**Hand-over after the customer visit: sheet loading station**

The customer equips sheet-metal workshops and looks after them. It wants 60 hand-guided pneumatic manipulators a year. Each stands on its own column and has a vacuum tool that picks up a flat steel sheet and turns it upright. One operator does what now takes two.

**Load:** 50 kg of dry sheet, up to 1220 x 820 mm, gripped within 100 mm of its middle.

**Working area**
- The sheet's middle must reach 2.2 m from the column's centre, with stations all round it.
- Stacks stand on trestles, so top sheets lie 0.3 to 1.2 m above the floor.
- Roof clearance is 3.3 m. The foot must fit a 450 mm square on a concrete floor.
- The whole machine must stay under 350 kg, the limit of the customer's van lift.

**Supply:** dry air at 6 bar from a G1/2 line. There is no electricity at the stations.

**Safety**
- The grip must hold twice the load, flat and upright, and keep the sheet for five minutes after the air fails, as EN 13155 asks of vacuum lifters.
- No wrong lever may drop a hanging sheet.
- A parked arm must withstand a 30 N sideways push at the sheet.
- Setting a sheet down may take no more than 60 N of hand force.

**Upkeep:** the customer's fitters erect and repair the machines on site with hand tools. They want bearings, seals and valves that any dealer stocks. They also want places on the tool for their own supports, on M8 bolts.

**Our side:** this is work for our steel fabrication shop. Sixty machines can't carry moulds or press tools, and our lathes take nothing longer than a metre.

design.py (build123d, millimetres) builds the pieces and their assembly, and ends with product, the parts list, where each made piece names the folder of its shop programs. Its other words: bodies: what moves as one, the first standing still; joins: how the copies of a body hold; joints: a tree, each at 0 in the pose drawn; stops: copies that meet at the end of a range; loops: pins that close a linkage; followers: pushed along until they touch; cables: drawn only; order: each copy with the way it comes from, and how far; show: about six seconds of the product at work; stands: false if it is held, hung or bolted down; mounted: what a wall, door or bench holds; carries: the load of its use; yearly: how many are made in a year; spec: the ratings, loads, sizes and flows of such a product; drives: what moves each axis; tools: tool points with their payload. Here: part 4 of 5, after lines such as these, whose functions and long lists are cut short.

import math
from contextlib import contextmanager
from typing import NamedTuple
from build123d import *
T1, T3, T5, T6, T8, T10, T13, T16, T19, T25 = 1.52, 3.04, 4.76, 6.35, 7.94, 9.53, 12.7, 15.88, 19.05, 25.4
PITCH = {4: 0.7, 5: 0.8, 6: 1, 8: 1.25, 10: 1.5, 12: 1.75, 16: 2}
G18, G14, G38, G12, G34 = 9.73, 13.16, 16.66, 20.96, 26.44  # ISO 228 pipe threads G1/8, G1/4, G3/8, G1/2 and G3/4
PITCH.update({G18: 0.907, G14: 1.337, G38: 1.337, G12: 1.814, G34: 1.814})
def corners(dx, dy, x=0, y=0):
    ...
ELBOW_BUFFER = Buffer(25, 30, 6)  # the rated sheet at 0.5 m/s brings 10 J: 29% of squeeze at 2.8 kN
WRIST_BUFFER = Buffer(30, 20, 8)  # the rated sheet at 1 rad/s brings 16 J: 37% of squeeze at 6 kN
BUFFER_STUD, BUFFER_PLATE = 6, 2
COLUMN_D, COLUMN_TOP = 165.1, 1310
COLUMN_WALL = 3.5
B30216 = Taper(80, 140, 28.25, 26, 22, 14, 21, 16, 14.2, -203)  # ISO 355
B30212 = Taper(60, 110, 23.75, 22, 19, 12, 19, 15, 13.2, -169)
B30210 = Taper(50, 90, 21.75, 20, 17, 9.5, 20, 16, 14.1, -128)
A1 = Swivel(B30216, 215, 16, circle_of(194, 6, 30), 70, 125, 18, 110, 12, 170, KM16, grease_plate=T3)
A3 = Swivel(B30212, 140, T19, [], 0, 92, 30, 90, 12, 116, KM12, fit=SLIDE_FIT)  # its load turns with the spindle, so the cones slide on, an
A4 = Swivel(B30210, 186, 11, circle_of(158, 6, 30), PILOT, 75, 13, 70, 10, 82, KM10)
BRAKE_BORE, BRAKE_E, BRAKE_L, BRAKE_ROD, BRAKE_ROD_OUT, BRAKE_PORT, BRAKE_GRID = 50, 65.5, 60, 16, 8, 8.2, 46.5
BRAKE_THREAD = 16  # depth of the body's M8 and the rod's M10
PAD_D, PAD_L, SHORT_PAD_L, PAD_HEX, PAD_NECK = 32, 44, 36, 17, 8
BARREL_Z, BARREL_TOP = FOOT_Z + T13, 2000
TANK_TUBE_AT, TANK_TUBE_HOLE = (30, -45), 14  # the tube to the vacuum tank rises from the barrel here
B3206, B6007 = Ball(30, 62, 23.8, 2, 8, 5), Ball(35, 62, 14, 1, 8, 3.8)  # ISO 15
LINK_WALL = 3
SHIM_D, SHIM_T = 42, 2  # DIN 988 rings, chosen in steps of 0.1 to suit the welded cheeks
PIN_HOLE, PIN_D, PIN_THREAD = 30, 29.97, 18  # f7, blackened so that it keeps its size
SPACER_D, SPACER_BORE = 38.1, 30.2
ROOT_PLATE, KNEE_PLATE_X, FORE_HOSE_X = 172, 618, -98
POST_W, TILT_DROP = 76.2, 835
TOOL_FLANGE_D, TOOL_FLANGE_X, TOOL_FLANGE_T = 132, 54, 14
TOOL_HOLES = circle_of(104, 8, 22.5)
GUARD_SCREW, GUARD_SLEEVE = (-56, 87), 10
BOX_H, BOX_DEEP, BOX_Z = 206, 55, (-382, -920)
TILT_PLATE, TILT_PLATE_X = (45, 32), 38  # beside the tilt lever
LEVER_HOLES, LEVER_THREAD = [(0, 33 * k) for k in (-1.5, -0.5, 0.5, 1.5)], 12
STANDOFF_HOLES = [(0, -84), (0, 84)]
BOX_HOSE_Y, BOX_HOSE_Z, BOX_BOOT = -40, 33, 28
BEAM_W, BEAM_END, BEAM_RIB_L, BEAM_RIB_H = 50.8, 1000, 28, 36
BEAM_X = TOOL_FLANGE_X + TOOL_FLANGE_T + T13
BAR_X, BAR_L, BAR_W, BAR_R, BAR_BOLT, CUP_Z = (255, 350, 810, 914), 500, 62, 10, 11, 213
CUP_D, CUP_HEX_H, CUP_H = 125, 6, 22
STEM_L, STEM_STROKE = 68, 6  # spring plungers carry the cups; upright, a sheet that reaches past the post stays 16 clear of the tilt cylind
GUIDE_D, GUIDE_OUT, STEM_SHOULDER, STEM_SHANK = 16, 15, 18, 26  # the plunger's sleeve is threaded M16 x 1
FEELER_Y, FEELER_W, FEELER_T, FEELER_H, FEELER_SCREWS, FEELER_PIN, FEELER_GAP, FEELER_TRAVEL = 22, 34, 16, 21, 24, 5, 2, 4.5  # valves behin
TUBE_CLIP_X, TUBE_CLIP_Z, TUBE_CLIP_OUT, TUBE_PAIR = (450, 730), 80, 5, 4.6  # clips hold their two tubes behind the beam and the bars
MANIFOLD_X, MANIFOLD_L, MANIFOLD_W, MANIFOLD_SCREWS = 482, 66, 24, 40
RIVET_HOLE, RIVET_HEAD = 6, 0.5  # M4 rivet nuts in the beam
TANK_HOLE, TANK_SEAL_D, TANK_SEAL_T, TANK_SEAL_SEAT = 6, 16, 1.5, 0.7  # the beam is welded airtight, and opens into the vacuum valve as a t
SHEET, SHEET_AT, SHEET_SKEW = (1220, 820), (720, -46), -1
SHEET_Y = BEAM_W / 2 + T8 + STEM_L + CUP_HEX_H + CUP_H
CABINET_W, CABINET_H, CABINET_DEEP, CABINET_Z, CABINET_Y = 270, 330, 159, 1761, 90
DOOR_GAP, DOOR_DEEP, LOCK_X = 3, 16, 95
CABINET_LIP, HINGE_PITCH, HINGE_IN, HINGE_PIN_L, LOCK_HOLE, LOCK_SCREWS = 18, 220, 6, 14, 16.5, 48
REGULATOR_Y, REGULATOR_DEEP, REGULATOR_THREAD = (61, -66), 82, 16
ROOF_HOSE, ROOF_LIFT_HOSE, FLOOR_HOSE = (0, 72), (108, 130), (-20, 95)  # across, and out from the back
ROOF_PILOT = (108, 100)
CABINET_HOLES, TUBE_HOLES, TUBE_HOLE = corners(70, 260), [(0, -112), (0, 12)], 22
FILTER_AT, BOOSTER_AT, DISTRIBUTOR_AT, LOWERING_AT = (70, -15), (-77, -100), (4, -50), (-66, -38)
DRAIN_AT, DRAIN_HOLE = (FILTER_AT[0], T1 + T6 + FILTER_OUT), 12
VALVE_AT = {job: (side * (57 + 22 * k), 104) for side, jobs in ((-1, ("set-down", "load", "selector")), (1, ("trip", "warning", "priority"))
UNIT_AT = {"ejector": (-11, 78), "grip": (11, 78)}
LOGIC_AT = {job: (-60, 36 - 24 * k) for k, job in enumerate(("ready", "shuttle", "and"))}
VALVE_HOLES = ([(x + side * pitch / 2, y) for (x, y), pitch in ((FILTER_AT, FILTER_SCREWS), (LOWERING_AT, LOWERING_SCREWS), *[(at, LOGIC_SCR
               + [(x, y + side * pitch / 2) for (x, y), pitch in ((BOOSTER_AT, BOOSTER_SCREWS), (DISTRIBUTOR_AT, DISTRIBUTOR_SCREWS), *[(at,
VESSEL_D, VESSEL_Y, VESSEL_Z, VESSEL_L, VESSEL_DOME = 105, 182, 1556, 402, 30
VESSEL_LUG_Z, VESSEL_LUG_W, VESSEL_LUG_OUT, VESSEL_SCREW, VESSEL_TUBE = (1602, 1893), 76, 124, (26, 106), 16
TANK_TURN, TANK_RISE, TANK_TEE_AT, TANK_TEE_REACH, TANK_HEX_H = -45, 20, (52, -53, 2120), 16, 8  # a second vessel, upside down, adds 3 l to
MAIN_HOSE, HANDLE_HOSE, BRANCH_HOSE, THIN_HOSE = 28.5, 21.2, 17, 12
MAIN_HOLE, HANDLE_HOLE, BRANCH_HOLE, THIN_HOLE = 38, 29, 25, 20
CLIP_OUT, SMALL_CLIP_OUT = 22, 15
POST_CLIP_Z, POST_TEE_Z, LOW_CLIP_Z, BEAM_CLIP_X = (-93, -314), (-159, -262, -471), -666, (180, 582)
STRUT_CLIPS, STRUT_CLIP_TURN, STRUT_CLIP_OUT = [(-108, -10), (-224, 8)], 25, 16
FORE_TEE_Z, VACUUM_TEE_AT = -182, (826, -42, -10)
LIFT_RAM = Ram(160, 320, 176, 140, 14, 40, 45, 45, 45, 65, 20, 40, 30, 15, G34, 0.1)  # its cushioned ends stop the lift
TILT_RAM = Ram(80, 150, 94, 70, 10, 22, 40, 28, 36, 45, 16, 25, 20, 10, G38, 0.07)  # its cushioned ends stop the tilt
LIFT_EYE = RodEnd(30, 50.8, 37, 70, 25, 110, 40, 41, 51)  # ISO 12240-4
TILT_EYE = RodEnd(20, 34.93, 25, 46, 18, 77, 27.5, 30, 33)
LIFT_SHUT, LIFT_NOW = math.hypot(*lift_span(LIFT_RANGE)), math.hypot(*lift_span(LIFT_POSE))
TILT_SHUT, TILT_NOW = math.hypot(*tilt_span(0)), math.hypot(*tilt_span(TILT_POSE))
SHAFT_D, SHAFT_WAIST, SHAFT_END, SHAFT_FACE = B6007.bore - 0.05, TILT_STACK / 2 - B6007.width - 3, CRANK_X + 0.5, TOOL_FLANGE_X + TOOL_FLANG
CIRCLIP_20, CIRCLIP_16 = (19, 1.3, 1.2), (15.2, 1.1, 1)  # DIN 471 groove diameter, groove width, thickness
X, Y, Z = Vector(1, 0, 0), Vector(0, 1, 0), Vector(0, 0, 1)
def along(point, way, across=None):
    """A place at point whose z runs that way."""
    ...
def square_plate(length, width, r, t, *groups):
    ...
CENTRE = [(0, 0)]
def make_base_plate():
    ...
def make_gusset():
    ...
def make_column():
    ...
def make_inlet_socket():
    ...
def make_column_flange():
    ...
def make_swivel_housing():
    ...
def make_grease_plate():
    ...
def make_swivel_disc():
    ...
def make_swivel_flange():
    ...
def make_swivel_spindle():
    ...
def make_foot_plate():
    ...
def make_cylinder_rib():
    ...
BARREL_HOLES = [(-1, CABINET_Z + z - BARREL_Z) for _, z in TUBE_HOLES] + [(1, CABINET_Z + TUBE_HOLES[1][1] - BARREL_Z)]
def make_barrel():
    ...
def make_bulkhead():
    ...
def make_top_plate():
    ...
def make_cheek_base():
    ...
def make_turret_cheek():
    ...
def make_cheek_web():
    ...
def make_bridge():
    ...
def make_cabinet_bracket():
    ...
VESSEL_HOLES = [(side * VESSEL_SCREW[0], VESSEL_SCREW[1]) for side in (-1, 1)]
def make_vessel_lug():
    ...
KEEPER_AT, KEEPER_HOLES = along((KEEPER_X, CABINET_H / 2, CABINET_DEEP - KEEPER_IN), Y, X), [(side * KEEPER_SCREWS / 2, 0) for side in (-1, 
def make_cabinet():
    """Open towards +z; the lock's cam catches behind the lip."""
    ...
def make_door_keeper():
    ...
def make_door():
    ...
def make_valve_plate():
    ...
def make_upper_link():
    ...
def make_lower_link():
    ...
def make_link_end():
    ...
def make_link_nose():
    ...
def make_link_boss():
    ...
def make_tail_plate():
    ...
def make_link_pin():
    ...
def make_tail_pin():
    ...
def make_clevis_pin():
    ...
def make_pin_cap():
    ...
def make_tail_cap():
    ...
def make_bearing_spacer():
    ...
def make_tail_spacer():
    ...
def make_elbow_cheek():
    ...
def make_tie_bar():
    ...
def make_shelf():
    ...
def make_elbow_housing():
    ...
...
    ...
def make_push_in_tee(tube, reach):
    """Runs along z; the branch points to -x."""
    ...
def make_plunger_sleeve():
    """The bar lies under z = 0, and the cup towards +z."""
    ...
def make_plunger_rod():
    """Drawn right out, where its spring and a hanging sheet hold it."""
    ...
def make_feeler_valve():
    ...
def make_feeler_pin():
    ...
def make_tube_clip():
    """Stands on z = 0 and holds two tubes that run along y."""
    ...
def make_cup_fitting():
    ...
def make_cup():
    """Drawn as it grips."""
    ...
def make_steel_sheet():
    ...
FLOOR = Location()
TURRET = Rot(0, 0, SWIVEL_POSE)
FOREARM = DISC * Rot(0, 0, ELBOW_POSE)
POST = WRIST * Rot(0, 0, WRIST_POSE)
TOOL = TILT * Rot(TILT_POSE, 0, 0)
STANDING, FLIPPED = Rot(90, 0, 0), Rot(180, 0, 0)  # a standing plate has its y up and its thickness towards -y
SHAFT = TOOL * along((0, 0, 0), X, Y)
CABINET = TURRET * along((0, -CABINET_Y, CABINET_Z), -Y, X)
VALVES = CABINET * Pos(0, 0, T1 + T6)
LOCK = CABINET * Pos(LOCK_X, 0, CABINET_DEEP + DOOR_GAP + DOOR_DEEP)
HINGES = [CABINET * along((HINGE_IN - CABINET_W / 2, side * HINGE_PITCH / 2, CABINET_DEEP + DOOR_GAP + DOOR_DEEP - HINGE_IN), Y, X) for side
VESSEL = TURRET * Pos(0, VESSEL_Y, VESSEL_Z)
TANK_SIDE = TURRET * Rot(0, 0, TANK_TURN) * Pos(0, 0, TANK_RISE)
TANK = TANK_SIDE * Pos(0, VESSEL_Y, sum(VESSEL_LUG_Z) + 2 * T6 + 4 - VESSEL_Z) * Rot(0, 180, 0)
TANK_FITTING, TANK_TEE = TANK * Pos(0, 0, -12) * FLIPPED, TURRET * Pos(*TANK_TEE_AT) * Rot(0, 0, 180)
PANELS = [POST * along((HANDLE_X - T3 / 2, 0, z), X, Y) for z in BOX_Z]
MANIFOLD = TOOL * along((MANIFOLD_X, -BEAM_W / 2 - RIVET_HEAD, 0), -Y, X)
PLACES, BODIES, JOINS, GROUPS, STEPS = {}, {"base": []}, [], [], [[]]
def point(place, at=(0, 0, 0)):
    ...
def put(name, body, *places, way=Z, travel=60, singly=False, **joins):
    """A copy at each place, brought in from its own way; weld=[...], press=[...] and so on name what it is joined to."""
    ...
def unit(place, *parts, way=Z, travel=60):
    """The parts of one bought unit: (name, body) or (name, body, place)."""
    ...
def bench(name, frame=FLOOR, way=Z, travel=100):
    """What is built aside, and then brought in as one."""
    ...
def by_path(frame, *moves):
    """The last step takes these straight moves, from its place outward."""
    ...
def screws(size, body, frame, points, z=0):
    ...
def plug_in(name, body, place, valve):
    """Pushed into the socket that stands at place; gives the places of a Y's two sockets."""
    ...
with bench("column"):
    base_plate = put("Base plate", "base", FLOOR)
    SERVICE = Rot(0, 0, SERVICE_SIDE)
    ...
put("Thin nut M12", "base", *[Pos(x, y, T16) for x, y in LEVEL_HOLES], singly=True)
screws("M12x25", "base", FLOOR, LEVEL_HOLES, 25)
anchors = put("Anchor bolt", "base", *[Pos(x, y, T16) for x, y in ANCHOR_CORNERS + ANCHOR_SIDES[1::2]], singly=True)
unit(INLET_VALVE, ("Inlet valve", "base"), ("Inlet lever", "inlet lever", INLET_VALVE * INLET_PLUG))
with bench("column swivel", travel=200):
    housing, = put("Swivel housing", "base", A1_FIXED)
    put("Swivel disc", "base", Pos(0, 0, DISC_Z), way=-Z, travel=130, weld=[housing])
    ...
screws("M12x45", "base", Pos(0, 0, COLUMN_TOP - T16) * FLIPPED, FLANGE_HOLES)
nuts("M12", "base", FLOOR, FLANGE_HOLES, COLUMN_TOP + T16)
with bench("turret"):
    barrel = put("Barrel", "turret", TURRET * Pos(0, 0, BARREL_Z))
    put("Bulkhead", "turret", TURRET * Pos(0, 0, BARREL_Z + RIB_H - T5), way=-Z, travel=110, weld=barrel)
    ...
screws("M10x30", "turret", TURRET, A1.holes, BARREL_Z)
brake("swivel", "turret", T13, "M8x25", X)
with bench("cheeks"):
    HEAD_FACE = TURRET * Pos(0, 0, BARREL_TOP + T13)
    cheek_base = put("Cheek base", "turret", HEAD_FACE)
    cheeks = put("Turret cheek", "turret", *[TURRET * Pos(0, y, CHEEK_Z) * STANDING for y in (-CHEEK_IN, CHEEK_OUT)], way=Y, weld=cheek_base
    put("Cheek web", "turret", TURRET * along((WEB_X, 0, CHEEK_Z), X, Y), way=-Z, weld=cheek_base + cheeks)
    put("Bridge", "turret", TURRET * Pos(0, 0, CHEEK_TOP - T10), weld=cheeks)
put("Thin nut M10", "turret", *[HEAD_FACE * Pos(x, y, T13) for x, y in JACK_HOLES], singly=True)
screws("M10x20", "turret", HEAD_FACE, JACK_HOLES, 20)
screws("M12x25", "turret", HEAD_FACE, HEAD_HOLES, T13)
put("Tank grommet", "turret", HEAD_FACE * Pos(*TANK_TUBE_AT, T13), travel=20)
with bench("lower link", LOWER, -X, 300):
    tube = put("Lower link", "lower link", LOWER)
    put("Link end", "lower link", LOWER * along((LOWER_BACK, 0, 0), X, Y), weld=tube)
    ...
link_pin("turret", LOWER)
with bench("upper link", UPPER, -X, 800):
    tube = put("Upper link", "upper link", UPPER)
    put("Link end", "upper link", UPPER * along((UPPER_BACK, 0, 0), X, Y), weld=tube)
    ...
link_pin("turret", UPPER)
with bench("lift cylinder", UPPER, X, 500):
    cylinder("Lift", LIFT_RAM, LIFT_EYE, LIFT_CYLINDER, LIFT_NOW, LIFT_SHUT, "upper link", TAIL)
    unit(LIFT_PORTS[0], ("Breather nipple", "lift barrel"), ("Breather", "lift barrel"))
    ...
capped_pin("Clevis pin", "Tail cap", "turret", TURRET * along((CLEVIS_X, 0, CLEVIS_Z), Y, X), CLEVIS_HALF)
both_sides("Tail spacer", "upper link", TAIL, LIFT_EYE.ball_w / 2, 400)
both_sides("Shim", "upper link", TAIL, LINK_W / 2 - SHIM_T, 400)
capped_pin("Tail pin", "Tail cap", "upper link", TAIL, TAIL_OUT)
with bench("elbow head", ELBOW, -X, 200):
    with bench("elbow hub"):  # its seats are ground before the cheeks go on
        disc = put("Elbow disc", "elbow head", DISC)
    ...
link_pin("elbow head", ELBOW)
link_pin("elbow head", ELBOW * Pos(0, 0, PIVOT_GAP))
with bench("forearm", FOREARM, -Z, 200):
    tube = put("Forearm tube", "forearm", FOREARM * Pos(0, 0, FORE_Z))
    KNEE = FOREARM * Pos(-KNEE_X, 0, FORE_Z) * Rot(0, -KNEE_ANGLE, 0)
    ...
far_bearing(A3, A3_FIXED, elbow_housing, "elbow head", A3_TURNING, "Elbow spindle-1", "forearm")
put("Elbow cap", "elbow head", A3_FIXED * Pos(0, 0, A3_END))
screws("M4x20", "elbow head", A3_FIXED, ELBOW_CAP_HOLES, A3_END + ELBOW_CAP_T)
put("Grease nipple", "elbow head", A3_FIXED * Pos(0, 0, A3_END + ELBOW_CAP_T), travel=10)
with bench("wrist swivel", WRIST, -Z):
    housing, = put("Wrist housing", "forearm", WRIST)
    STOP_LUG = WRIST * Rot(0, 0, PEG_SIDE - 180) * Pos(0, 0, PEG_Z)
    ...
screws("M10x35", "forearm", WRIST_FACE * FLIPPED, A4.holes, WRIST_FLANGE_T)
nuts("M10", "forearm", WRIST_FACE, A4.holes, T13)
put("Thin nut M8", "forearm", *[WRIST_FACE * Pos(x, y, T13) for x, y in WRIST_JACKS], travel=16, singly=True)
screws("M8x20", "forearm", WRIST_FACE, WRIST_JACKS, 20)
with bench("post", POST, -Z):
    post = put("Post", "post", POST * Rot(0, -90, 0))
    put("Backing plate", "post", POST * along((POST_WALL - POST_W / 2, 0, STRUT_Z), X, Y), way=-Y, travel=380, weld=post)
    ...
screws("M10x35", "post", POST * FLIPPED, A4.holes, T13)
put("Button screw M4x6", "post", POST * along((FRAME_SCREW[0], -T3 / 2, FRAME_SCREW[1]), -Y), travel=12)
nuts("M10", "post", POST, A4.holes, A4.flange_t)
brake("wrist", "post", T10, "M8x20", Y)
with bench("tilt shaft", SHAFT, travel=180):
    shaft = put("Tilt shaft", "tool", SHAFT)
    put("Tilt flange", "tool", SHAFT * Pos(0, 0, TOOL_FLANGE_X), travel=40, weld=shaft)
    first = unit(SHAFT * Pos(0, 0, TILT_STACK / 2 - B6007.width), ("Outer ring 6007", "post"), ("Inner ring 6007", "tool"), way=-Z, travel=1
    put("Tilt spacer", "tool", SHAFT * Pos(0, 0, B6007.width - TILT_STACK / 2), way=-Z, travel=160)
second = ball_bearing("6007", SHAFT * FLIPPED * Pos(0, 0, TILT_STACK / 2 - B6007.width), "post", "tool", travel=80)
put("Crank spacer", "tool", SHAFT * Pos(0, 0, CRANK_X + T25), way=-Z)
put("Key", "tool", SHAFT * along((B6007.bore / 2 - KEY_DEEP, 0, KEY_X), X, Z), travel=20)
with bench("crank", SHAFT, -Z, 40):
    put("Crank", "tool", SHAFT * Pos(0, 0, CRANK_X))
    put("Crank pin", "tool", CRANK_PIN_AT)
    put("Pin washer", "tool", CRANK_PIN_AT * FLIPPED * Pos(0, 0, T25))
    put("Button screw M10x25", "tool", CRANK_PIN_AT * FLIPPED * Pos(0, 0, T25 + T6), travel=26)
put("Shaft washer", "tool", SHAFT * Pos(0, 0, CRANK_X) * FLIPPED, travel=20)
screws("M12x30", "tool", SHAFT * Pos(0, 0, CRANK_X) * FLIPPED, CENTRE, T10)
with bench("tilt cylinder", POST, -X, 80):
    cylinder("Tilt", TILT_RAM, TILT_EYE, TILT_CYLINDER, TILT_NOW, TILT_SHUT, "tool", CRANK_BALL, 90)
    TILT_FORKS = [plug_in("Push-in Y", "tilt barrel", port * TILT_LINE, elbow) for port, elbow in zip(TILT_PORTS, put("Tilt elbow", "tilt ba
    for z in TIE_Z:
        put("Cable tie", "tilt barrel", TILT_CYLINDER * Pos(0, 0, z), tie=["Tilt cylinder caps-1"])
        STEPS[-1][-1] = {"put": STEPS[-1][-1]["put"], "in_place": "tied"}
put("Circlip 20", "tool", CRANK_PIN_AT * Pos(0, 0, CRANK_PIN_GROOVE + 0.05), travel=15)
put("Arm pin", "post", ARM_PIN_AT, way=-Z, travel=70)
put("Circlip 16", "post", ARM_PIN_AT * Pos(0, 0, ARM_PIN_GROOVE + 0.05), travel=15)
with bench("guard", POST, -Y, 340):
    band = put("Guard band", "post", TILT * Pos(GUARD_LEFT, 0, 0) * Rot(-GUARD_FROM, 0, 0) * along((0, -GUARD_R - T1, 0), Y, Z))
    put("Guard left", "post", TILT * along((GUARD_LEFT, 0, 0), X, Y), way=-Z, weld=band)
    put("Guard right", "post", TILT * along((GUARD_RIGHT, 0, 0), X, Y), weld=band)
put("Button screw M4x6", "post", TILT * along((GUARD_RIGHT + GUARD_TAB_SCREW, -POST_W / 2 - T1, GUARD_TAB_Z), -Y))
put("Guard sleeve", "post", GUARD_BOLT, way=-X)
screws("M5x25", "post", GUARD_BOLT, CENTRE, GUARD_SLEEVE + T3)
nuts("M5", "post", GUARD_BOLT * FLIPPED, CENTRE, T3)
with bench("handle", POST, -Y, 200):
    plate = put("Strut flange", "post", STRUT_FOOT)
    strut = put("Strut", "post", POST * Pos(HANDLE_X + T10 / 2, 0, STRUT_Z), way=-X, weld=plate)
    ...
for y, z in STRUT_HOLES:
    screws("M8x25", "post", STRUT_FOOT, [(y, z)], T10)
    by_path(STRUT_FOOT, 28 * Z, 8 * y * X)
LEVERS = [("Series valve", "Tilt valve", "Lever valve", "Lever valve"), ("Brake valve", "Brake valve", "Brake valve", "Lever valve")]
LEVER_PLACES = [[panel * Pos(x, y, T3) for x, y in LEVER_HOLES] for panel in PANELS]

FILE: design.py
for k, panel in enumerate(PANELS):
    for name, place in zip(LEVERS[k], LEVER_PLACES[k]):
        put(name, "post", place, travel=50)
    put("Panel nut M12", "post", *[panel * Pos(x, y, 0) * FLIPPED for x, y in LEVER_HOLES], travel=50)
    if k:
        put("Port plug", "post", panel * along((LEVER_FEED[0], LEVER_HOLES[0][1] - LEVER_W / 2, T3 + LEVER_FEED[1]), -Y), travel=10, press=["Brake valve-1"])
    put("Standoff", "post", *[panel * Pos(x, y, T3) for x, y in STANDOFF_HOLES], travel=20)
    for name, gland in zip(("Box grommet", "Blind grommet" if k else "Box grommet"), PANEL_GLANDS):
        put(name, "post", panel * gland, travel=20)
    put("Control cover", "post", panel * Pos(0, 0, T3 + BOX_DEEP + T1) * Rot(0, 180, 0))
    by_path(panel, 6 * Z, 12 * Y, 56 * Z)
    put("Button screw M4x8", "post", *[panel * Pos(x, y, T3 + BOX_DEEP + T1) for x, y in STANDOFF_HOLES], travel=20)
put("Tilt plate", "post", PANELS[0] * Pos(TILT_PLATE_X, LEVER_HOLES[1][1], 0) * FLIPPED, glue=["Control panel-1"])

# 12. Vacuum tool
STEMS = [TOOL * along((x, BEAM_W / 2 + T8, side * CUP_Z), Y, side * X) for x in BAR_X[1:3] for side in (1, -1)]  # their y points to the beam
CUP_ELBOWS = [stem * FLIPPED * Pos(0, 0, STEM_SHANK - 7) * Rot(0, 0, turn) for stem, turn in zip(STEMS, (-90, 190, -70, 250))]
CUPS = [f"cup {k + 1}" for k in range(len(STEMS))]
FEELERS = {k: STEMS[k] * Pos(0, FEELER_Y, T5) for k in (1, 2)}  # at two opposite corners
with bench("beam", TOOL, X):
    beam = put("Beam", "tool", TOOL)
    put("Crush sleeve", "tool", *[TOOL * along((x, -BEAM_W / 2, z), Y, X) for x, z in BAR_BOLTS], weld=beam)
    plate = put("Beam flange", "tool", SHAFT * Pos(0, 0, SHAFT_FACE), way=-Z, weld=beam)
    put("Beam rib", "tool", *[TOOL * Rot(90 * k, 0, 0) * Pos(BEAM_X, BEAM_W / 2, -T6 / 2) for k in range(4)], way=Y, weld=beam + plate)
    put("Beam end", "tool", SHAFT * Pos(0, 0, BEAM_END), weld=beam)
    put("Rivet nut", "tool", *[TOOL * along((x, -BEAM_W / 2, 0), -Y, X) for x in RIVET_X], travel=20, crimp=beam)
screws("M8x35", "tool", SHAFT, TOOL_HOLES, BEAM_X)
for y, z in TOOL_HOLES:
    put("Nut M8", "tool", SHAFT * Pos(y, z, TOOL_FLANGE_X) * FLIPPED)
    by_path(SHAFT, -9 * Z, math.copysign(80, y) * X)
for name, bars in (("Cross bar", BAR_X[1:3]), ("Bare bar", BAR_X[::3])):
    put(name, "tool", *[TOOL * along((x, BEAM_W / 2, 0), Y, X) for x in bars])
put("Bar bolt M8x60", "tool", *[TOOL * along((x, -BEAM_W / 2, z), -Y, X) for x, z in BAR_BOLTS], travel=80)
for k, (cup, stem) in enumerate(zip(CUPS, STEMS)):
    with bench(f"plunger {k + 1}", stem, travel=40):
        unit(stem, ("Plunger sleeve", "tool"), ("Plunger rod", cup))
        put("Plunger nut", "tool", stem * Pos(0, 0, T5 * (k in FEELERS)), way=-Z)
        if k in FEELERS:
            with bench(f"{cup} feeler", stem, -Z):
                put("Feeler plate", "tool", stem)
                unit(FEELERS[k], ("Feeler valve", "tool"), ("Feeler pin", f"{cup} feeler"))
                screws("M4x25", "tool", FEELERS[k], FEELER_HOLES, FEELER_H)
    put("Plunger nut", "tool", stem * FLIPPED * Pos(0, 0, T8))
    put("Cup elbow", cup, CUP_ELBOWS[k])
    unit(stem * Pos(0, 0, STEM_L) * FLIPPED, ("Cup fitting", cup), ("Suction cup", cup), way=-Z)
put("Tube clip", "tool", *[TOOL * along((x, BEAM_W / 2, 0), Y, Z) for x in TUBE_CLIP_X], glue=beam)
for k in FEELERS:
    put("Tube clip", "tool", STEMS[k] * Pos(0, CUP_Z - TUBE_CLIP_Z), glue=[f"Cross bar-{k // 2 + 1}"])
put("Tank seal", "tool", MANIFOLD * Pos(0, 0, -RIVET_HEAD), travel=10)
put("Vacuum valve", "tool", MANIFOLD)
screws("M4x35", "tool", MANIFOLD, [(x - MANIFOLD_X, 0) for x in MANIFOLD_HOLES], MANIFOLD_W)

# 13. Cabinet and vessel
with bench("cabinet", CABINET):
    cabinet = put("Cabinet", "turret", CABINET)
    put("Hinge pin", "turret", *HINGES, way=-Y, weld=cabinet)
    put("Rivet nut", "turret", *[CABINET * KEEPER_AT * Pos(x, y) for x, y in KEEPER_HOLES], travel=20, crimp=cabinet)
VALVE_KINDS = {**dict.fromkeys(("set-down", "trip", "priority"), "Pressure valve"), **dict.fromkeys(("ready", "shuttle"), "Shuttle valve"), "and": "Two-pressure valve", "grip": "Grip valve", "ejector": "Ejector"}
PORT = {(job, name): VALVES * Pos(x, y + along_y, VALVE_H) for job, (x, y) in VALVE_AT.items() for name, along_y in VALVE_PORTS.items()}
PORT |= {(job, name): VALVES * Pos(x + along_x, y, VALVE_H) * Rot(0, 0, 90) for job, (x, y) in LOGIC_AT.items() for name, along_x in LOGIC_PORTS.items()}
for job, at, ports, z in (("store", DISTRIBUTOR_AT, DISTRIBUTOR_PORTS, VALVE_H), ("filter", FILTER_AT, FILTER_PORTS, FILTER_H), ("booster", BOOSTER_AT, BOOSTER_PORTS, 38),
                          ("grip", UNIT_AT["grip"], GRIP_PORTS, VALVE_H), ("ejector", UNIT_AT["ejector"], EJECTOR_PORTS, VALVE_H), ("lowering", LOWERING_AT, LOWERING_PORTS, VALVE_H)):
    PORT |= {(job, name): VALVES * Pos(*at) * Pos(x, y, z) for name, (x, y, _) in ports.items()}
CHECK, LIMITER = [VALVES * Pos(*DISTRIBUTOR_AT) * Pos(x, y, VALVE_H) for x, y in (CHECK_PORT, LIMITER_PORT)]
PORT["check", "in"], PORT["limiter", "out"] = CHECK * Pos(0, 0, CHECK_L), LIMITER * Pos(0, 0, LIMITER_L) * Rot(0, 0, 90)

with bench("valve plate", CABINET, Z, 200):
    put("Valve plate", "turret", CABINET * Pos(0, 0, T1))
    valves = {job: put(VALVE_KINDS.get(job, "Pilot valve"), "turret", VALVES * Pos(*at))[0] for job, at in (VALVE_AT | UNIT_AT | LOGIC_AT).items()}
    for job, name, at in (("lowering", "Lowering valve", LOWERING_AT), ("store", "Distributor", DISTRIBUTOR_AT), ("filter", "Filter regulator", FILTER_AT), ("booster", "Precision regulator", BOOSTER_AT)):
        valves[job], = put(name, "turret", VALVES * Pos(*at))
    screws("M4x25", "turret", VALVES, VALVE_HOLES, VALVE_H)
    put("Check valve", "turret", CHECK)
    valves["limiter"], = put("Load limiter", "turret", LIMITER)
    FORK = {port: plug_in("Push-in Y", "turret", PORT[port], valves[port[0]])
            for port in (("limiter", "out"), ("load", "pilot"), ("load", "off"), ("trip", "out"), ("shuttle", "b"), ("and", "a"), ("grip", "grip"), ("grip", "free"))}
    for name, job, port in (("Whistle", "warning", "out"), *[("Silencer", job, "on") for job in ("load", "set-down", "warning")], *[("Silencer", job, "off") for job in ("priority", "trip")]):
        plug_in(name, "turret", PORT[job, port], valves[job])
put("Washer M6", "turret", *[VALVES * Pos(x, y) for x, y in CABINET_HOLES], travel=20)
screws("M6x16", "turret", VALVES, CABINET_HOLES, 1.6)
put("Tube bush", "turret", *[VALVES * Pos(x, y) for x, y in TUBE_HOLES], travel=170)
put("Barrel grommet", "turret", TURRET * along((0, COLUMN_D / 2, BARREL_Z + BARREL_HOLES[2][1]), Y))
PILOTS = [CABINET * along((T1 - CABINET_W / 2, y, REGULATOR_DEEP), -X, Z) for y in REGULATOR_Y]
for place in PILOTS:
    put("Pilot regulator", "turret", place)
    by_path(CABINET, 30 * X, 120 * Z)
put("Panel nut M16", "turret", *[place * Pos(0, 0, T1) for place in PILOTS])
GLANDS = [CABINET * along((x, side * CABINET_H / 2, z), side * Y, X) for (x, z), side in ((ROOF_HOSE, 1), (ROOF_LIFT_HOSE, 1), (FLOOR_HOSE, -1), (ROOF_PILOT, 1), (DRAIN_AT, -1))]
put("Roof grommet", "turret", GLANDS[0], travel=20)
put("Small grommet", "turret", GLANDS[1], GLANDS[3], travel=20)
put("Floor grommet", "turret", GLANDS[2], travel=20)
put("Drain grommet", "turret", GLANDS[4], travel=20)
with bench("door"):
    door = put("Door", "door", LOCK * Pos(-LOCK_X, 0, 0) * FLIPPED)
    put("Hinge socket", "door", *HINGES, way=Y, weld=door)
    unit(LOCK, ("Lock housing", "door"), ("Lock handle", "lock"))
    screws("M4x6", "door", LOCK * FLIPPED, [(0, side * LOCK_SCREWS / 2) for side in (-1, 1)], T1)
    put("Lock cam", "lock", LOCK * Pos(0, 0, -LOCK_REACH - 2), way=-Z)
    put("Washer M4", "lock", LOCK * FLIPPED * Pos(0, 0, LOCK_REACH + 2))
    screws("M4x8", "lock", LOCK * FLIPPED, CENTRE, LOCK_REACH + 2.8)
by_path(CABINET, (HINGE_PIN_L + 1) * Y, -14 * X, 80 * Z)
KEEPER = CABINET * KEEPER_AT * Pos(0, 0, RIVET_HEAD)
put("Door keeper", "turret", KEEPER, travel=20)
put("Button screw M4x12", "turret", *[KEEPER * Pos(x, y, T3) for x, y in KEEPER_HOLES], travel=20)
put("Lug grommet", "turret", TURRET * Pos(0, VESSEL_SCREW[1] + 2, VESSEL_LUG_Z[1] + T6), travel=20)
VESSEL_VALVE = VESSEL * Pos(0, 0, VESSEL_L + 12)
with bench("vessel", TURRET, Y):
    put("Air vessel", "turret", VESSEL)
    put("Drain cock", "turret", VESSEL * Pos(0, 0, -12) * FLIPPED)
    put("Vessel valve", "turret", VESSEL_VALVE)
for z in VESSEL_LUG_Z:
    screws("M6x10", "turret", TURRET, VESSEL_HOLES, z + T6 + 4)
with bench("vacuum tank", TANK_SIDE, Y):
    put("Air vessel", "turret", TANK)
    put("Tank plug", "turret", TANK * Pos(0, 0, VESSEL_L + 12))
    put("Tank fitting", "turret", TANK_FITTING)
for z in VESSEL_LUG_Z:
    screws("M6x10", "turret", TANK_SIDE, VESSEL_HOLES, z + T6 + 4)
    by_path(TURRET, 12 * Z, 75 * X, -400 * Y)  # the second screw comes in between cabinet and lift cylinder
put("Tank tee", "turret", TANK_TEE, way=-X)

# 14. Conduit clips, and the load
POST_HOSE_Y = -POST_W / 2 - CLIP_OUT
CLIPS = [("Conduit clip", "post", POST * along((0, -POST_W / 2, z), -Y, X)) for z in POST_CLIP_Z] + [("Small clip", "post", POST * along((0, -POST_W / 2, LOW_CLIP_Z), -Y, X))]
CLIPS += [("Small clip", "tool", TOOL * along((x, -BEAM_W / 2 - RIVET_HEAD, 0), -Y, Z)) for x in BEAM_CLIP_X]
for name, body, place in CLIPS:
    put(name, body, place)
    put("Button screw M4x12" if body == "tool" else "Button screw M4x8", body, place * Pos(0, 0, 3))
put("Conduit tee", "post", *[POST * Pos(0, POST_HOSE_Y, z) for z in POST_TEE_Z[:2]], way=-Y)
put("Handle tee", "post", POST * Pos(0, POST_HOSE_Y, POST_TEE_Z[2]), way=-Y)
put("Conduit tee", "forearm", FOREARM * Pos(FORE_HOSE_X, 0, FORE_TEE_Z) * Rot(0, 0, 180), way=Y)
VACUUM_TEE = TOOL * Pos(VACUUM_TEE_AT)
put("Push-in tee", "tool", VACUUM_TEE, way=-Y)
put("Steel sheet", "tool", TOOL * along((SHEET_AT[0], SHEET_Y, SHEET_AT[1]), Y, X) * Rot(0, 0, SHEET_SKEW))


def placed(name, piece):
    return [place * piece for place in PLACES[name]]


if __name__ == "__main__":
    assembly = Compound(children=[
        *placed("Base plate", make_base_plate()),  # Base plate
        *placed("Column", make_column()),  # Column
        *placed("Gusset", make_gusset()),  # Gusset
        *placed("Inlet socket", make_inlet_socket()),  # Inlet socket
        *placed("Column flange", make_column_flange()),  # Column flange
        *placed("Push-in fitting", make_push_in_fitting()),  # Push-in fitting
        *placed("Thin nut M12", make_nut(12, height=6)),  # Thin nut M12
        *placed("Screw M12x25", make_socket_screw(12, 25)),  # Screw M12x25
        *placed("Anchor bolt", make_anchor_bolt()),  # Anchor bolt
        *placed("Inlet valve", make_inlet_valve()),  # Inlet valve
        *placed("Inlet lever", make_inlet_lever()),  # Inlet lever
        *placed("Swivel housing", make_swivel_housing()),  # Swivel housing
        *placed("Swivel disc", make_swivel_disc()),  # Swivel disc
        *placed("Cup 30216", make_taper_cup(B30216)),  # Cup 30216
        *placed("Cone 30216", make_taper_cone(B30216)),  # Cone 30216
        *placed("Lip seal 110", make_shaft_seal(A1)),  # Lip seal 110
        *placed("Swivel spindle", make_swivel_spindle()),  # Swivel spindle
        *placed("Swivel flange", make_swivel_flange()),  # Swivel flange
        *placed("Grease plate", make_grease_plate()),  # Grease plate
        *placed("Grease nipple", make_grease_nipple()),  # Grease nipple
        *placed("Tab washer 80", make_tab_washer(A1)),  # Tab washer 80
        *placed("Slotted nut M80", make_slotted_nut(A1)),  # Slotted nut M80
        *placed("Rotary union rotor", make_union_rotor()),  # Rotary union rotor
        *placed("Rotary union body", make_union_body()),  # Rotary union body
        *placed("Screw M12x45", make_socket_screw(12, 45)),  # Screw M12x45
        *placed("Nut M12", make_nut(12)),  # Nut M12
        *placed("Foot plate", make_foot_plate()),  # Foot plate
        *placed("Barrel", make_barrel()),  # Barrel
        *placed("Bulkhead", make_bulkhead()),  # Bulkhead
        *placed("Cylinder rib", make_cylinder_rib()),  # Cylinder rib
        *placed("Cabinet bracket", make_cabinet_bracket()),  # Cabinet bracket
        *placed("Vessel lug", make_vessel_lug()),  # Vessel lug
        *placed("Top plate", make_top_plate()),  # Top plate
        *placed("Screw M10x30", make_socket_screw(10, 30)),  # Screw M10x30
        *placed("Brake cylinder", make_brake_body()),  # Brake cylinder
        *placed("Brake piston rod", make_brake_rod()),  # Brake piston rod
        *placed("Pad core", make_pad_core(PAD_L)),  # Pad core
        *placed("Brake pad", make_brake_pad(PAD_L)),  # Brake pad
        *placed("Brake elbow", make_push_in_elbow(G18, 4)),  # Brake elbow
        *placed("Screw M8x25", make_socket_screw(8, 25)),  # Screw M8x25
        *placed("Cheek base", make_cheek_base()),  # Cheek base
        *placed("Turret cheek", make_turret_cheek()),  # Turret cheek
        *placed("Cheek web", make_cheek_web()),  # Cheek web
        *placed("Bridge", make_bridge()),  # Bridge
        *placed("Thin nut M10", make_nut(10, height=5)),  # Thin nut M10
        *placed("Screw M10x20", make_socket_screw(10, 20)),  # Screw M10x20
        *placed("Lower link", make_lower_link()),  # Lower link
        *placed("Link end", make_link_end()),  # Link end
        *placed("Link nose", make_link_nose()),  # Link nose
        *placed("Link boss", make_link_boss()),  # Link boss
        *placed("Outer ring 3206", make_ball_outer(B3206)),  # Outer ring 3206
        *placed("Inner ring 3206", make_ball_inner(B3206)),  # Inner ring 3206
        *placed("Bearing spacer", make_bearing_spacer()),  # Bearing spacer
        *placed("Link grommet", make_grommet(MAIN_HOLE, MAIN_HOSE, LINK_WALL)),  # Link grommet
        *placed("Shim", make_ring(SHIM_D, SPACER_BORE, SHIM_T)),  # Shim
        *placed("Link pin", make_link_pin()),  # Link pin
        *placed("Pin cap", make_pin_cap()),  # Pin cap
        *placed("Countersunk screw M8x20", make_cap_screw()),  # Countersunk screw M8x20
        *placed("Upper link", make_upper_link()),  # Upper link
        *placed("Tank elbow", make_push_in_elbow(G18, 6)),  # Tank elbow
        *placed("Tank grommet", make_grommet(TANK_TUBE_HOLE, 6, T13)),  # Tank grommet
        *placed("Tail plate", make_tail_plate()),  # Tail plate
        *placed("Lift cylinder caps", make_lift_caps()),  # Lift cylinder caps
        *placed("Lift cylinder barrel", make_ram_barrel(LIFT_RAM)),  # Lift cylinder barrel
        *placed("Lift piston rod", make_ram_rod(LIFT_RAM, LIFT_EYE, LIFT_SHUT)),  # Lift piston rod
        *placed("Lift rod nut", make_nut(LIFT_RAM.thread, 46, LIFT_RAM.nut)),  # Lift rod nut
        *placed("Lift rod end", make_rod_end(LIFT_EYE)),  # Lift rod end
        *placed("Lift rod end ball", make_rod_ball(LIFT_EYE)),  # Lift rod end ball
        *placed("Breather nipple", make_breather_nipple()),  # Breather nipple
        *placed("Breather", make_breather()),  # Breather
        *placed("Port adaptor", make_port_adaptor()),  # Port adaptor
        *placed("Air fuse", make_air_fuse()),  # Air fuse
        *placed("Blocking valve", make_blocking_valve()),  # Blocking valve
        *placed("Clevis pin", make_clevis_pin()),  # Clevis pin
        *placed("Tail cap", make_tail_cap()),  # Tail cap
        *placed("Tail spacer", make_tail_spacer()),  # Tail spacer
        *placed("Tail pin", make_tail_pin()),  # Tail pin
        *placed("Elbow disc", make_elbow_disc()),  # Elbow disc
        *placed("Elbow housing", make_elbow_housing()),  # Elbow housing
        *placed("Elbow cheek", make_elbow_cheek()),  # Elbow cheek
        *placed("Shelf", make_shelf()),  # Shelf
        *placed("Tie bar", make_tie_bar()),  # Tie bar
        *placed("Buffer", make_buffer(ELBOW_BUFFER)),  # Buffer
        *placed("Buffer stud", make_buffer_stud(ELBOW_BUFFER)),  # Buffer stud
        *placed("Nut M10", make_nut(10)),  # Nut M10
        *placed("Cup 30212", make_taper_cup(B30212)),  # Cup 30212
        *placed("Cone 30212", make_taper_cone(B30212)),  # Cone 30212
        *placed("Lip seal 90", make_shaft_seal(A3)),  # Lip seal 90
        *placed("Forearm tube", make_forearm_tube()),  # Forearm tube
        *placed("Knee tube", make_knee_tube()),  # Knee tube
        *placed("Leg tube", make_leg_tube()),  # Leg tube
        *placed("Wrist flange", make_wrist_flange()),  # Wrist flange
        *placed("Knee plate", make_knee_plate()),  # Knee plate
        *placed("Forearm end", make_forearm_end()),  # Forearm end
        *placed("Root plate", make_root_plate()),  # Root plate
        *placed("Forearm pad", make_forearm_pad()),  # Forearm pad
        *placed("Stop block", make_stop_block()),  # Stop block
        *placed("Stop wedge", make_stop_wedge()),  # Stop wedge
        *placed("Brake angle", make_brake_angle()),  # Brake angle
        *placed("Edge trim", make_edge_trim()),  # Edge trim
        *placed("Elbow spindle", make_elbow_spindle()),  # Elbow spindle
        *placed("Short pad core", make_pad_core(SHORT_PAD_L)),  # Short pad core
        *placed("Short brake pad", make_brake_pad(SHORT_PAD_L)),  # Short brake pad
        *placed("Screw M8x20", make_socket_screw(8, 20)),  # Screw M8x20
        *placed("Tab washer 60", make_tab_washer(A3)),  # Tab washer 60
        *placed("Slotted nut M60", make_slotted_nut(A3)),  # Slotted nut M60
        *placed("Elbow cap", make_elbow_cap()),  # Elbow cap
        *placed("Screw M4x20", make_socket_screw(4, 20)),  # Screw M4x20
        *placed("Wrist housing", make_wrist_housing()),  # Wrist housing
        *placed("Stop lug", make_stop_lug()),  # Stop lug
        *placed("Wrist buffer", make_buffer(WRIST_BUFFER)),  # Wrist buffer
        *placed("Wrist buffer stud", make_buffer_stud(WRIST_BUFFER)),  # Wrist buffer stud
        *placed("Cup 30210", make_taper_cup(B30210)),  # Cup 30210
        *placed("Cone 30210", make_taper_cone(B30210)),  # Cone 30210
        *placed("Lip seal 70", make_shaft_seal(A4)),  # Lip seal 70
        *placed("Wrist spindle", make_wrist_spindle()),  # Wrist spindle
        *placed("Wrist spindle flange", make_wrist_spindle_flange()),  # Wrist spindle flange
        *placed("Tab washer 50", make_tab_washer(A4)),  # Tab washer 50
        *placed("Slotted nut M50", make_slotted_nut(A4)),  # Slotted nut M50
        *placed("Screw M10x35", make_socket_screw(10, 35)),  # Screw M10x35
        *placed("Thin nut M8", make_nut(8, height=4)),  # Thin nut M8
        *placed("Post", make_post()),  # Post
        *placed("Backing plate", make_backing_plate()),  # Backing plate
        *placed("Post flange", make_post_flange()),  # Post flange
        *placed("Stop peg", make_stop_peg()),  # Stop peg
        *placed("Tongue rib", make_tongue_rib()),  # Tongue rib
        *placed("Brake upright", make_brake_upright()),  # Brake upright
        *placed("Tilt housing", make_tilt_housing()),  # Tilt housing
        *placed("Cylinder arm", make_cylinder_arm()),  # Cylinder arm
        *placed("Arm end", make_arm_end()),  # Arm end
        *placed("Cylinder lug", make_cylinder_lug()),  # Cylinder lug
        *placed("Arm gusset", make_arm_gusset()),  # Arm gusset
        *placed("Guard frame", make_guard_frame()),  # Guard frame
        *placed("Brake shoe", make_brake_shoe()),  # Brake shoe
        *placed("Nut M8", make_nut(8)),  # Nut M8
        *placed("Outer ring 6007", make_ball_outer(B6007)),  # Outer ring 6007
        *placed("Inner ring 6007", make_ball_inner(B6007)),  # Inner ring 6007
        *placed("Tilt spacer", make_tilt_spacer()),  # Tilt spacer
        *placed("Tilt shaft", make_tilt_shaft()),  # Tilt shaft
        *placed("Tilt flange", make_tilt_flange()),  # Tilt flange
        *placed("Crank spacer", make_crank_spacer()),  # Crank spacer
        *placed("Key", make_key()),  # Key
        *placed("Crank", make_crank()),  # Crank
        *placed("Crank pin", make_crank_pin()),  # Crank pin
        *placed("Pin washer", make_pin_washer()),  # Pin washer
        *placed("Button screw M10x25", make_button_screw(10, 25)),  # Button screw M10x25
        *placed("Shaft washer", make_shaft_washer()),  # Shaft washer
        *placed("Screw M12x30", make_socket_screw(12, 30)),  # Screw M12x30
        *placed("Tilt cylinder caps", make_tilt_caps()),  # Tilt cylinder caps
        *placed("Tilt cylinder barrel", make_ram_barrel(TILT_RAM)),  # Tilt cylinder barrel
        *placed("Tilt piston rod", make_ram_rod(TILT_RAM, TILT_EYE, TILT_SHUT)),  # Tilt piston rod
        *placed("Tilt rod nut", make_nut(TILT_RAM.thread, 30, TILT_RAM.nut)),  # Tilt rod nut
        *placed("Tilt rod end", make_rod_end(TILT_EYE)),  # Tilt rod end
        *placed("Tilt rod end ball", make_rod_ball(TILT_EYE)),  # Tilt rod end ball
        *placed("Tilt elbow", make_tilt_elbow()),  # Tilt elbow
        *placed("Push-in Y", make_push_in_y(4, 4)),  # Push-in Y
        *placed("Cable tie", make_cable_tie()),  # Cable tie
        *placed("Circlip 20", make_circlip(CIRCLIP_20)),  # Circlip 20
        *placed("Arm pin", make_arm_pin()),  # Arm pin
        *placed("Circlip 16", make_circlip(CIRCLIP_16)),  # Circlip 16
        *placed("Guard band", make_guard_band()),  # Guard band
        *placed("Guard left", make_guard_left()),  # Guard left
        *placed("Guard right", make_guard_right()),  # Guard right
        *placed("Button screw M4x6", make_button_screw(4, 6)),  # Button screw M4x6
        *placed("Guard sleeve", make_ring(10, 5.3, GUARD_SLEEVE)),  # Guard sleeve
        *placed("Screw M5x25", make_socket_screw(5, 25)),  # Screw M5x25
        *placed("Nut M5", make_nut(5)),  # Nut M5
        *placed("Strut flange", make_strut_flange()),  # Strut flange
        *placed("Strut", make_strut()),  # Strut
        *placed("Handle rail", make_handle_rail()),  # Handle rail
        *placed("Handle bow", make_handle_bow()),  # Handle bow
        *placed("Control panel", make_control_panel()),  # Control panel
        *placed("Lever valve", make_lever_valve()),  # Lever valve
        *placed("Series valve", make_series_valve()),  # Series valve
        *placed("Tilt valve", make_lever_valve()),  # Tilt valve
        *placed("Brake valve", make_lever_valve()),  # Brake valve
        *placed("Panel nut M12", make_nut(LEVER_THREAD, 16, 4)),  # Panel nut M12
        *placed("Standoff", make_standoff()),  # Standoff
        *placed("Control cover", make_control_cover()),  # Control cover
        *placed("Box grommet", make_grommet(HANDLE_HOLE, HANDLE_HOSE, T3, BOX_BOOT)),  # Box grommet
        *placed("Button screw M4x8", make_button_screw(4, 8)),  # Button screw M4x8
        *placed("Port plug", make_port_plug()),  # Port plug
        *placed("Blind grommet", make_grommet(HANDLE_HOLE, 0, T3)),  # Blind grommet
        *placed("Beam", make_beam()),  # Beam
        *placed("Crush sleeve", make_crush_sleeve()),  # Crush sleeve
        *placed("Beam flange", make_beam_flange()),  # Beam flange
        *placed("Beam rib", make_beam_rib()),  # Beam rib
        *placed("Beam end", make_beam_end()),  # Beam end
        *placed("Rivet nut", make_rivet_nut()),  # Rivet nut
        *placed("Screw M8x35", make_socket_screw(8, 35)),  # Screw M8x35
        *placed("Cross bar", make_cross_bar()),  # Cross bar
        *placed("Bare bar", make_bare_bar()),  # Bare bar
        *placed("Plunger sleeve", make_plunger_sleeve()),  # Plunger sleeve
        *placed("Plunger rod", make_plunger_rod()),  # Plunger rod
        *placed("Plunger nut", make_nut(GUIDE_D, 22, 5)),  # Plunger nut
        *placed("Feeler plate", make_feeler_plate()),  # Feeler plate
        *placed("Feeler valve", make_feeler_valve()),  # Feeler valve
        *placed("Feeler pin", make_feeler_pin()),  # Feeler pin
        *placed("Tube clip", make_tube_clip()),  # Tube clip
        *placed("Bar bolt M8x60", make_hex_bolt(8, 60)),  # Bar bolt M8x60
        *placed("Cup elbow", make_push_in_elbow(G14, THIN_HOSE, female=True)),  # Cup elbow
        *placed("Cup fitting", make_cup_fitting()),  # Cup fitting
        *placed("Suction cup", make_cup()),  # Suction cup
        *placed("Tank seal", make_ring(TANK_SEAL_D, TANK_HOLE + 1, TANK_SEAL_T)),  # Tank seal
        *placed("Vacuum valve", make_vacuum_valve()),  # Vacuum valve
        *placed("Screw M4x35", make_socket_screw(4, 35)),  # Screw M4x35
        *placed("Cabinet", make_cabinet()),  # Cabinet
        *placed("Hinge pin", make_hinge_pin()),  # Hinge pin
        *placed("Valve plate", make_valve_plate()),  # Valve plate
        *placed("Pilot valve", make_air_valve()),  # Pilot valve
        *placed("Pressure valve", make_air_valve(setting_screw=True)),  # Pressure valve

        *placed("Grip valve", make_silenced_valve(GRIP_PORTS, 1)),  # Grip valve
        *placed("Ejector", make_silenced_valve(EJECTOR_PORTS, -1)),  # Ejector
        *placed("Lowering valve", make_lowering_valve()),  # Lowering valve
        *placed("Shuttle valve", make_logic_valve()),  # Shuttle valve
        *placed("Two-pressure valve", make_logic_valve()),  # Two-pressure valve
        *placed("Distributor", make_distributor()),  # Distributor
        *placed("Check valve", make_port_valve(CHECK_L, 10)),  # Check valve
        *placed("Load limiter", make_port_valve(LIMITER_L, 4)),  # Load limiter
        *placed("Whistle", make_plug_in(12, 26)),  # Whistle
        *placed("Silencer", make_plug_in(8, 14)),  # Silencer
        *placed("Filter regulator", make_filter_regulator()),  # Filter regulator
        *placed("Precision regulator", make_booster()),  # Precision regulator
        *placed("Screw M4x25", make_socket_screw(4, 25)),  # Screw M4x25
        *placed("Washer M6", make_ring(12, 6.4, 1.6)),  # Washer M6
        *placed("Screw M6x16", make_socket_screw(6, 16)),  # Screw M6x16
        *placed("Tube bush", make_tube_bush()),  # Tube bush
        *placed("Barrel grommet", make_grommet(TUBE_HOLE, 10, COLUMN_WALL + 1)),  # Barrel grommet
        *placed("Pilot regulator", make_pilot_regulator()),  # Pilot regulator
        *placed("Panel nut M16", make_nut(REGULATOR_THREAD, 22, 5)),  # Panel nut M16
        *placed("Roof grommet", make_grommet(MAIN_HOLE, MAIN_HOSE, T1)),  # Roof grommet
        *placed("Small grommet", make_grommet(THIN_HOLE, THIN_HOSE, T1)),  # Small grommet
        *placed("Floor grommet", make_grommet(BRANCH_HOLE, BRANCH_HOSE, T1)),  # Floor grommet
        *placed("Drain grommet", make_grommet(DRAIN_HOLE, 6, T1)),  # Drain grommet
        *placed("Door", make_door()),  # Door
        *placed("Hinge socket", make_hinge_socket()),  # Hinge socket
        *placed("Lock housing", make_lock_housing()),  # Lock housing
        *placed("Lock handle", make_lock_handle()),  # Lock handle
        *placed("Screw M4x6", make_socket_screw(4, 6)),  # Screw M4x6
        *placed("Lock cam", make_lock_cam()),  # Lock cam
        *placed("Washer M4", make_ring(9, 4.3, 0.8)),  # Washer M4
        *placed("Screw M4x8", make_socket_screw(4, 8)),  # Screw M4x8
        *placed("Door keeper", make_door_keeper()),  # Door keeper
        *placed("Lug grommet", make_grommet(VESSEL_TUBE, 10, T6)),  # Lug grommet
        *placed("Air vessel", make_vessel()),  # Air vessel
        *placed("Drain cock", make_drain_cock()),  # Drain cock
        *placed("Vessel valve", make_vessel_valve()),  # Vessel valve
        *placed("Tank plug", make_tank_plug()),  # Tank plug
        *placed("Tank fitting", make_port_valve(TANK_HEX_H, 6)),  # Tank fitting
        *placed("Tank tee", make_push_in_tee(6, TANK_TEE_REACH)),  # Tank tee
        *placed("Tilt plate", square_plate(*TILT_PLATE, 3, 1)),  # Tilt plate
        *placed("Screw M6x10", make_socket_screw(6, 10)),  # Screw M6x10
        *placed("Conduit clip", make_clip(MAIN_HOSE, CLIP_OUT)),  # Conduit clip
        *placed("Small clip", make_clip(BRANCH_HOSE, SMALL_CLIP_OUT)),  # Small clip
        *placed("Strut clip", make_clip(HANDLE_HOSE, STRUT_CLIP_OUT)),  # Strut clip
        *placed("Button screw M4x12", make_button_screw(4, 12)),  # Button screw M4x12
        *placed("Conduit tee", make_conduit_tee(BRANCH_HOSE)),  # Conduit tee
        *placed("Handle tee", make_conduit_tee(HANDLE_HOSE)),  # Handle tee
        *placed("Push-in tee", make_push_in_tee(THIN_HOSE, TEE_REACH)),  # Push-in tee
        *placed("Steel sheet", make_steel_sheet()),  # Steel sheet
    ])

S235, S355, C45, DC01, STAINLESS = "mild steel S235", "structural steel S355", "steel C45", "steel DC01", "stainless steel 304"
YELLOW, BRIGHT, ALLOY, BLACK, RUBBER = "#e2ad12 paint", "zinc steel", "aluminium", "black plastic", "black rubber"


def made(material, finish, *names):
    return {name: {"folder": name.lower().replace(" ", "_"), "material": material, "finish": finish} for name in names}


def bought(name, material, finish, grams, *threads):
    return {"bought": name, "material": material, "finish": finish, "grams": grams, **({"threads": list(threads)} if threads else {})}


def thread(male, d, z0, z1, place=FLOOR, pitch=None):
    return {"male": male, "d": d, "pitch": pitch or PITCH[d], "from": point(place, (0, 0, z0)), "to": point(place, (0, 0, z1))}


def swivel_parts(s, cup, cone, seal, washer, nut):
    """The figures are grams."""
    b = s.bearing
    size, name = f"302{b.bore // 5}", f"taper roller bearing 302{b.bore // 5}, {b.bore} x {b.od} x {b.width}"
    return {f"Cup {size}": bought(name, "bearing steel 100Cr6", "steel", cup), f"Cone {size}": bought(name, "bearing steel 100Cr6", "steel", cone),
            f"Lip seal {s.seal_d}": bought(f"radial shaft seal DIN 3760 A {s.seal_d} x {b.od} x {s.seal_w}", "rubber NBR", RUBBER, seal),
            f"Tab washer {b.bore}": bought(f"lock washer DIN 5406 MB{b.bore // 5}", "steel", "steel", washer),
            f"Slotted nut M{b.bore}": bought(f"bearing lock nut DIN 981 KM{b.bore // 5}, M{b.bore} x {s.nut.pitch}", "steel", "steel", nut, thread(False, b.bore, 0, s.nut.h, pitch=s.nut.pitch))}


def ball_parts(size, kind, b, outer, inner):
    name = f"{kind} ball bearing {size}-2RS NR C3 with snap ring, {b.bore} x {b.od} x {b.width}"
    return {f"Outer ring {size}": bought(name, "bearing steel 100Cr6", "steel", outer), f"Inner ring {size}": bought(name, "bearing steel 100Cr6", "steel", inner)}


def buffer_parts(piece, b, rubber, stud):
    name = f"polyurethane stop buffer {b.d} x {b.length}, 80 Shore A, with M{b.thread} x {BUFFER_STUD} stud"
    return {piece: bought(name, "TPU", BLACK, rubber), f"{piece} stud": bought(name, "steel", BRIGHT, stud, thread(True, b.thread, 0, -BUFFER_STUD))}


def cylinder_parts(name, r, eye, shut, pitch, caps, barrel, piston, nut, end, ball):
    ram, joint = f"short-built double-acting tie-rod air cylinder {r.bore} x {r.stroke}, rod {r.rod}, cushioned, low-friction seals, rear pivot, 10 bar", f"female rod end ISO 12240-4, bore {eye.bore}, M{r.thread} x {pitch}"
    shoulder = rod_shoulder(r, eye, shut)
    return {f"{name} cylinder caps": bought(ram, "aluminium A380", "black paint", caps, *[thread(False, r.port, 0, -13, port) for port in ram_ports(r)]),
            f"{name} cylinder barrel": bought(ram, "aluminium 6063-T6", ALLOY, barrel),
            f"{name} piston rod": bought(ram, C45, "chrome", piston, thread(True, r.thread, shoulder, shoulder + r.nut + 1.3 * r.thread, pitch=pitch)),
            f"{name} rod nut": bought(f"thin nut ISO 8675 M{r.thread} x {pitch}", "steel", BRIGHT, nut, thread(False, r.thread, 0, r.nut, pitch=pitch)),
            f"{name} rod end": bought(joint, "steel", BRIGHT, end, thread(False, r.thread, -eye.length, eye.thread_l - eye.length, pitch=pitch)),
            f"{name} rod end ball": bought(joint, "bearing steel 100Cr6", "steel", ball)}


STANDARDS = {"Screw": "ISO4762", "Nut": "ISO4032", "Countersunk screw": "ISO10642", "Button screw": "ISO7380", "Bar bolt": "ISO4017", "Washer": "ISO7089", "Thin nut": "ISO4035"}
BRAKE_NAME, UNION_NAME = "compact air cylinder ISO 21287, 50 x 15, spring return, 1140 N at 6 bar", "rotary union, G1/2 mount, push-in at both ends for 10 mm tube, 10 bar"
PAD_NAME, BREATHER_NAME = "polyurethane pressure pad 32 x {}, 90 Shore A, on a steel core with M10 stud", "exhaust throttle with silencer, G3/4"
CUP_NAME = f"flat sheet-metal suction cup {CUP_D} mm, nitrile, G1/4 male, at least 660 N at -60 kPa"
PLUNGER_NAME = f"suction cup spring plunger G1/4, sleeve M{GUIDE_D} x 1, stroke {STEM_STROKE}, inner spring 8 to 11 N, with switching collar"
FEELER_NAME = f"stem-operated 3/2 air valve, normally shut, spring return 4 N, opens after 1.5 of {FEELER_TRAVEL} mm, for 4 mm tube, 8 bar"
INLET_NAME, HINGE_NAME, LOCK_NAME = "shut-off plug valve G1/2, 16 bar", "concealed weld-on lift-off hinge, pin 4", "quarter-turn cabinet lock with handle"
LEVER_NAME, LEVER_NUT = "{} lever air valve, {}, for 4 mm tube, 8 bar", thread(True, LEVER_THREAD, 0, -14, pitch=0.75)
PIECES = {
    **made(S235, YELLOW, "Base plate", "Gusset", "Inlet socket", "Column flange", "Foot plate", "Barrel", "Bulkhead", "Cylinder rib", "Cabinet bracket", "Vessel lug", "Top plate",
           "Cheek base", "Turret cheek", "Cheek web", "Bridge", "Link end", "Link nose", "Tail plate", "Elbow disc", "Elbow cheek", "Shelf", "Tie bar", "Elbow cap", "Wrist flange", "Knee plate", "Forearm end", "Root plate",
           "Forearm pad", "Stop block", "Stop wedge", "Brake angle", "Backing plate", "Post flange", "Tongue rib", "Brake upright", "Cylinder arm", "Arm end", "Arm gusset", "Cylinder lug", "Guard frame", "Strut flange", "Strut",
           "Handle rail", "Handle bow", "Control panel", "Crush sleeve", "Beam flange", "Beam rib", "Beam end", "Cross bar", "Bare bar", "Door keeper"),
    **made(S355, YELLOW, "Column", "Swivel housing", "Swivel disc", "Lower link", "Upper link", "Link boss", "Elbow housing", "Forearm tube", "Knee tube", "Leg tube", "Wrist housing", "Post", "Stop lug", "Stop peg", "Tilt housing", "Beam"),
    **made(C45, BRIGHT, "Swivel spindle", "Wrist spindle", "Pin cap", "Tail cap", "Tilt shaft", "Arm pin"),
    **made(C45, "blackened steel", "Link pin", "Clevis pin", "Tail pin", "Crank pin"),
    **made(C45, YELLOW, "Elbow spindle"),
    **made(S235, BRIGHT, "Bearing spacer", "Tail spacer", "Tilt spacer", "Crank spacer", "Grease plate", "Feeler plate"),
    **made(S355, BRIGHT, "Swivel flange", "Wrist spindle flange", "Tilt flange", "Crank", "Shaft washer", "Pin washer"),
    **made(DC01, YELLOW, "Cabinet", "Door", "Control cover"),
    **made(STAINLESS, "#a9abad paint", "Guard band", "Guard left", "Guard right"),
    **made("brass C360", "nickel", "Brake shoe"),
    **made("aluminium 6061-T6", ALLOY, "Valve plate"),
    **{name: {"bought": f"{STANDARDS[kind]} {size}", "finish": BRIGHT} for name in PLACES for kind, _, size in [name.rpartition(" ")] if kind in STANDARDS},
    "Anchor bolt": bought("socket screw M16 in a drop-in floor anchor", "steel", "blackened steel", 70),
    **buffer_parts("Buffer", ELBOW_BUFFER, 17, 7), **buffer_parts("Wrist buffer", WRIST_BUFFER, 16, 11),
    "Grease nipple": bought("grease nipple DIN 71412 A M6", "steel", BRIGHT, 3, thread(True, 6, 0, -5.5)),
    "Shim": bought(f"shim ring {PIN_HOLE} x {SHIM_D} x {SHIM_T}, DIN 988", "steel", "steel", 10.5),
    "Rivet nut": bought("sealed blind rivet nut M4, closed end, reduced head, sheet 0.5-3", "steel", BRIGHT, 1.8, thread(False, 4, -4.2, -12)),
    "Tank seal": bought(f"flat rubber washer {TANK_HOLE + 1} x {TANK_SEAL_D} x {TANK_SEAL_T}", "rubber NBR", RUBBER, 0.3),
    "Cable tie": {**bought("cable tie 3.6 x 140", "PA6", "white plastic", 0.4), "flexible": True},
    **swivel_parts(A1, 528, 1072, 90, 28, 400), **swivel_parts(A3, 290, 590, 50, 19, 170), **swivel_parts(A4, 178, 362, 35, 15, 140),
    **ball_parts("3206", "double-row angular contact", B3206, 170, 130), **ball_parts("6007", "deep groove", B6007, 103, 60),  # static ratings 20.4 and 10.2 kN
    **cylinder_parts("Lift", LIFT_RAM, LIFT_EYE, LIFT_SHUT, 2, 7800, 1800, 6200, 110, 850, 280),
    **cylinder_parts("Tilt", TILT_RAM, TILT_EYE, TILT_SHUT, 1.5, 1700, 480, 1500, 35, 290, 90),
    "Brake cylinder": bought(BRAKE_NAME, "aluminium 6063-T6", ALLOY, 510, *[thread(False, 8, 0, BRAKE_THREAD, Pos(x, y)) for x, y in corners(BRAKE_GRID, BRAKE_GRID)], *[thread(False, G18, 0, -7.5, port) for port in BRAKE_PORTS]),
    "Brake piston rod": bought(BRAKE_NAME, STAINLESS, "steel", 80, thread(False, 10, 0, -BRAKE_THREAD, Pos(0, 0, BRAKE_L + BRAKE_ROD_OUT))),
    "Brake elbow": bought("push-in elbow G1/8 for 4 mm tube", "brass CW617N", "nickel", 15, thread(True, G18, 0, -6)),
    "Tilt elbow": bought("pilot-operated check valve with exhaust throttle, G3/8 banjo for 4 mm tube", "brass CW617N", "nickel", 90, thread(True, G38, 0, -8)),
    "Cup elbow": bought("push-in elbow G1/4 female for 12 mm tube", "brass CW617N", "nickel", 45, thread(False, G14, 0, 8)),
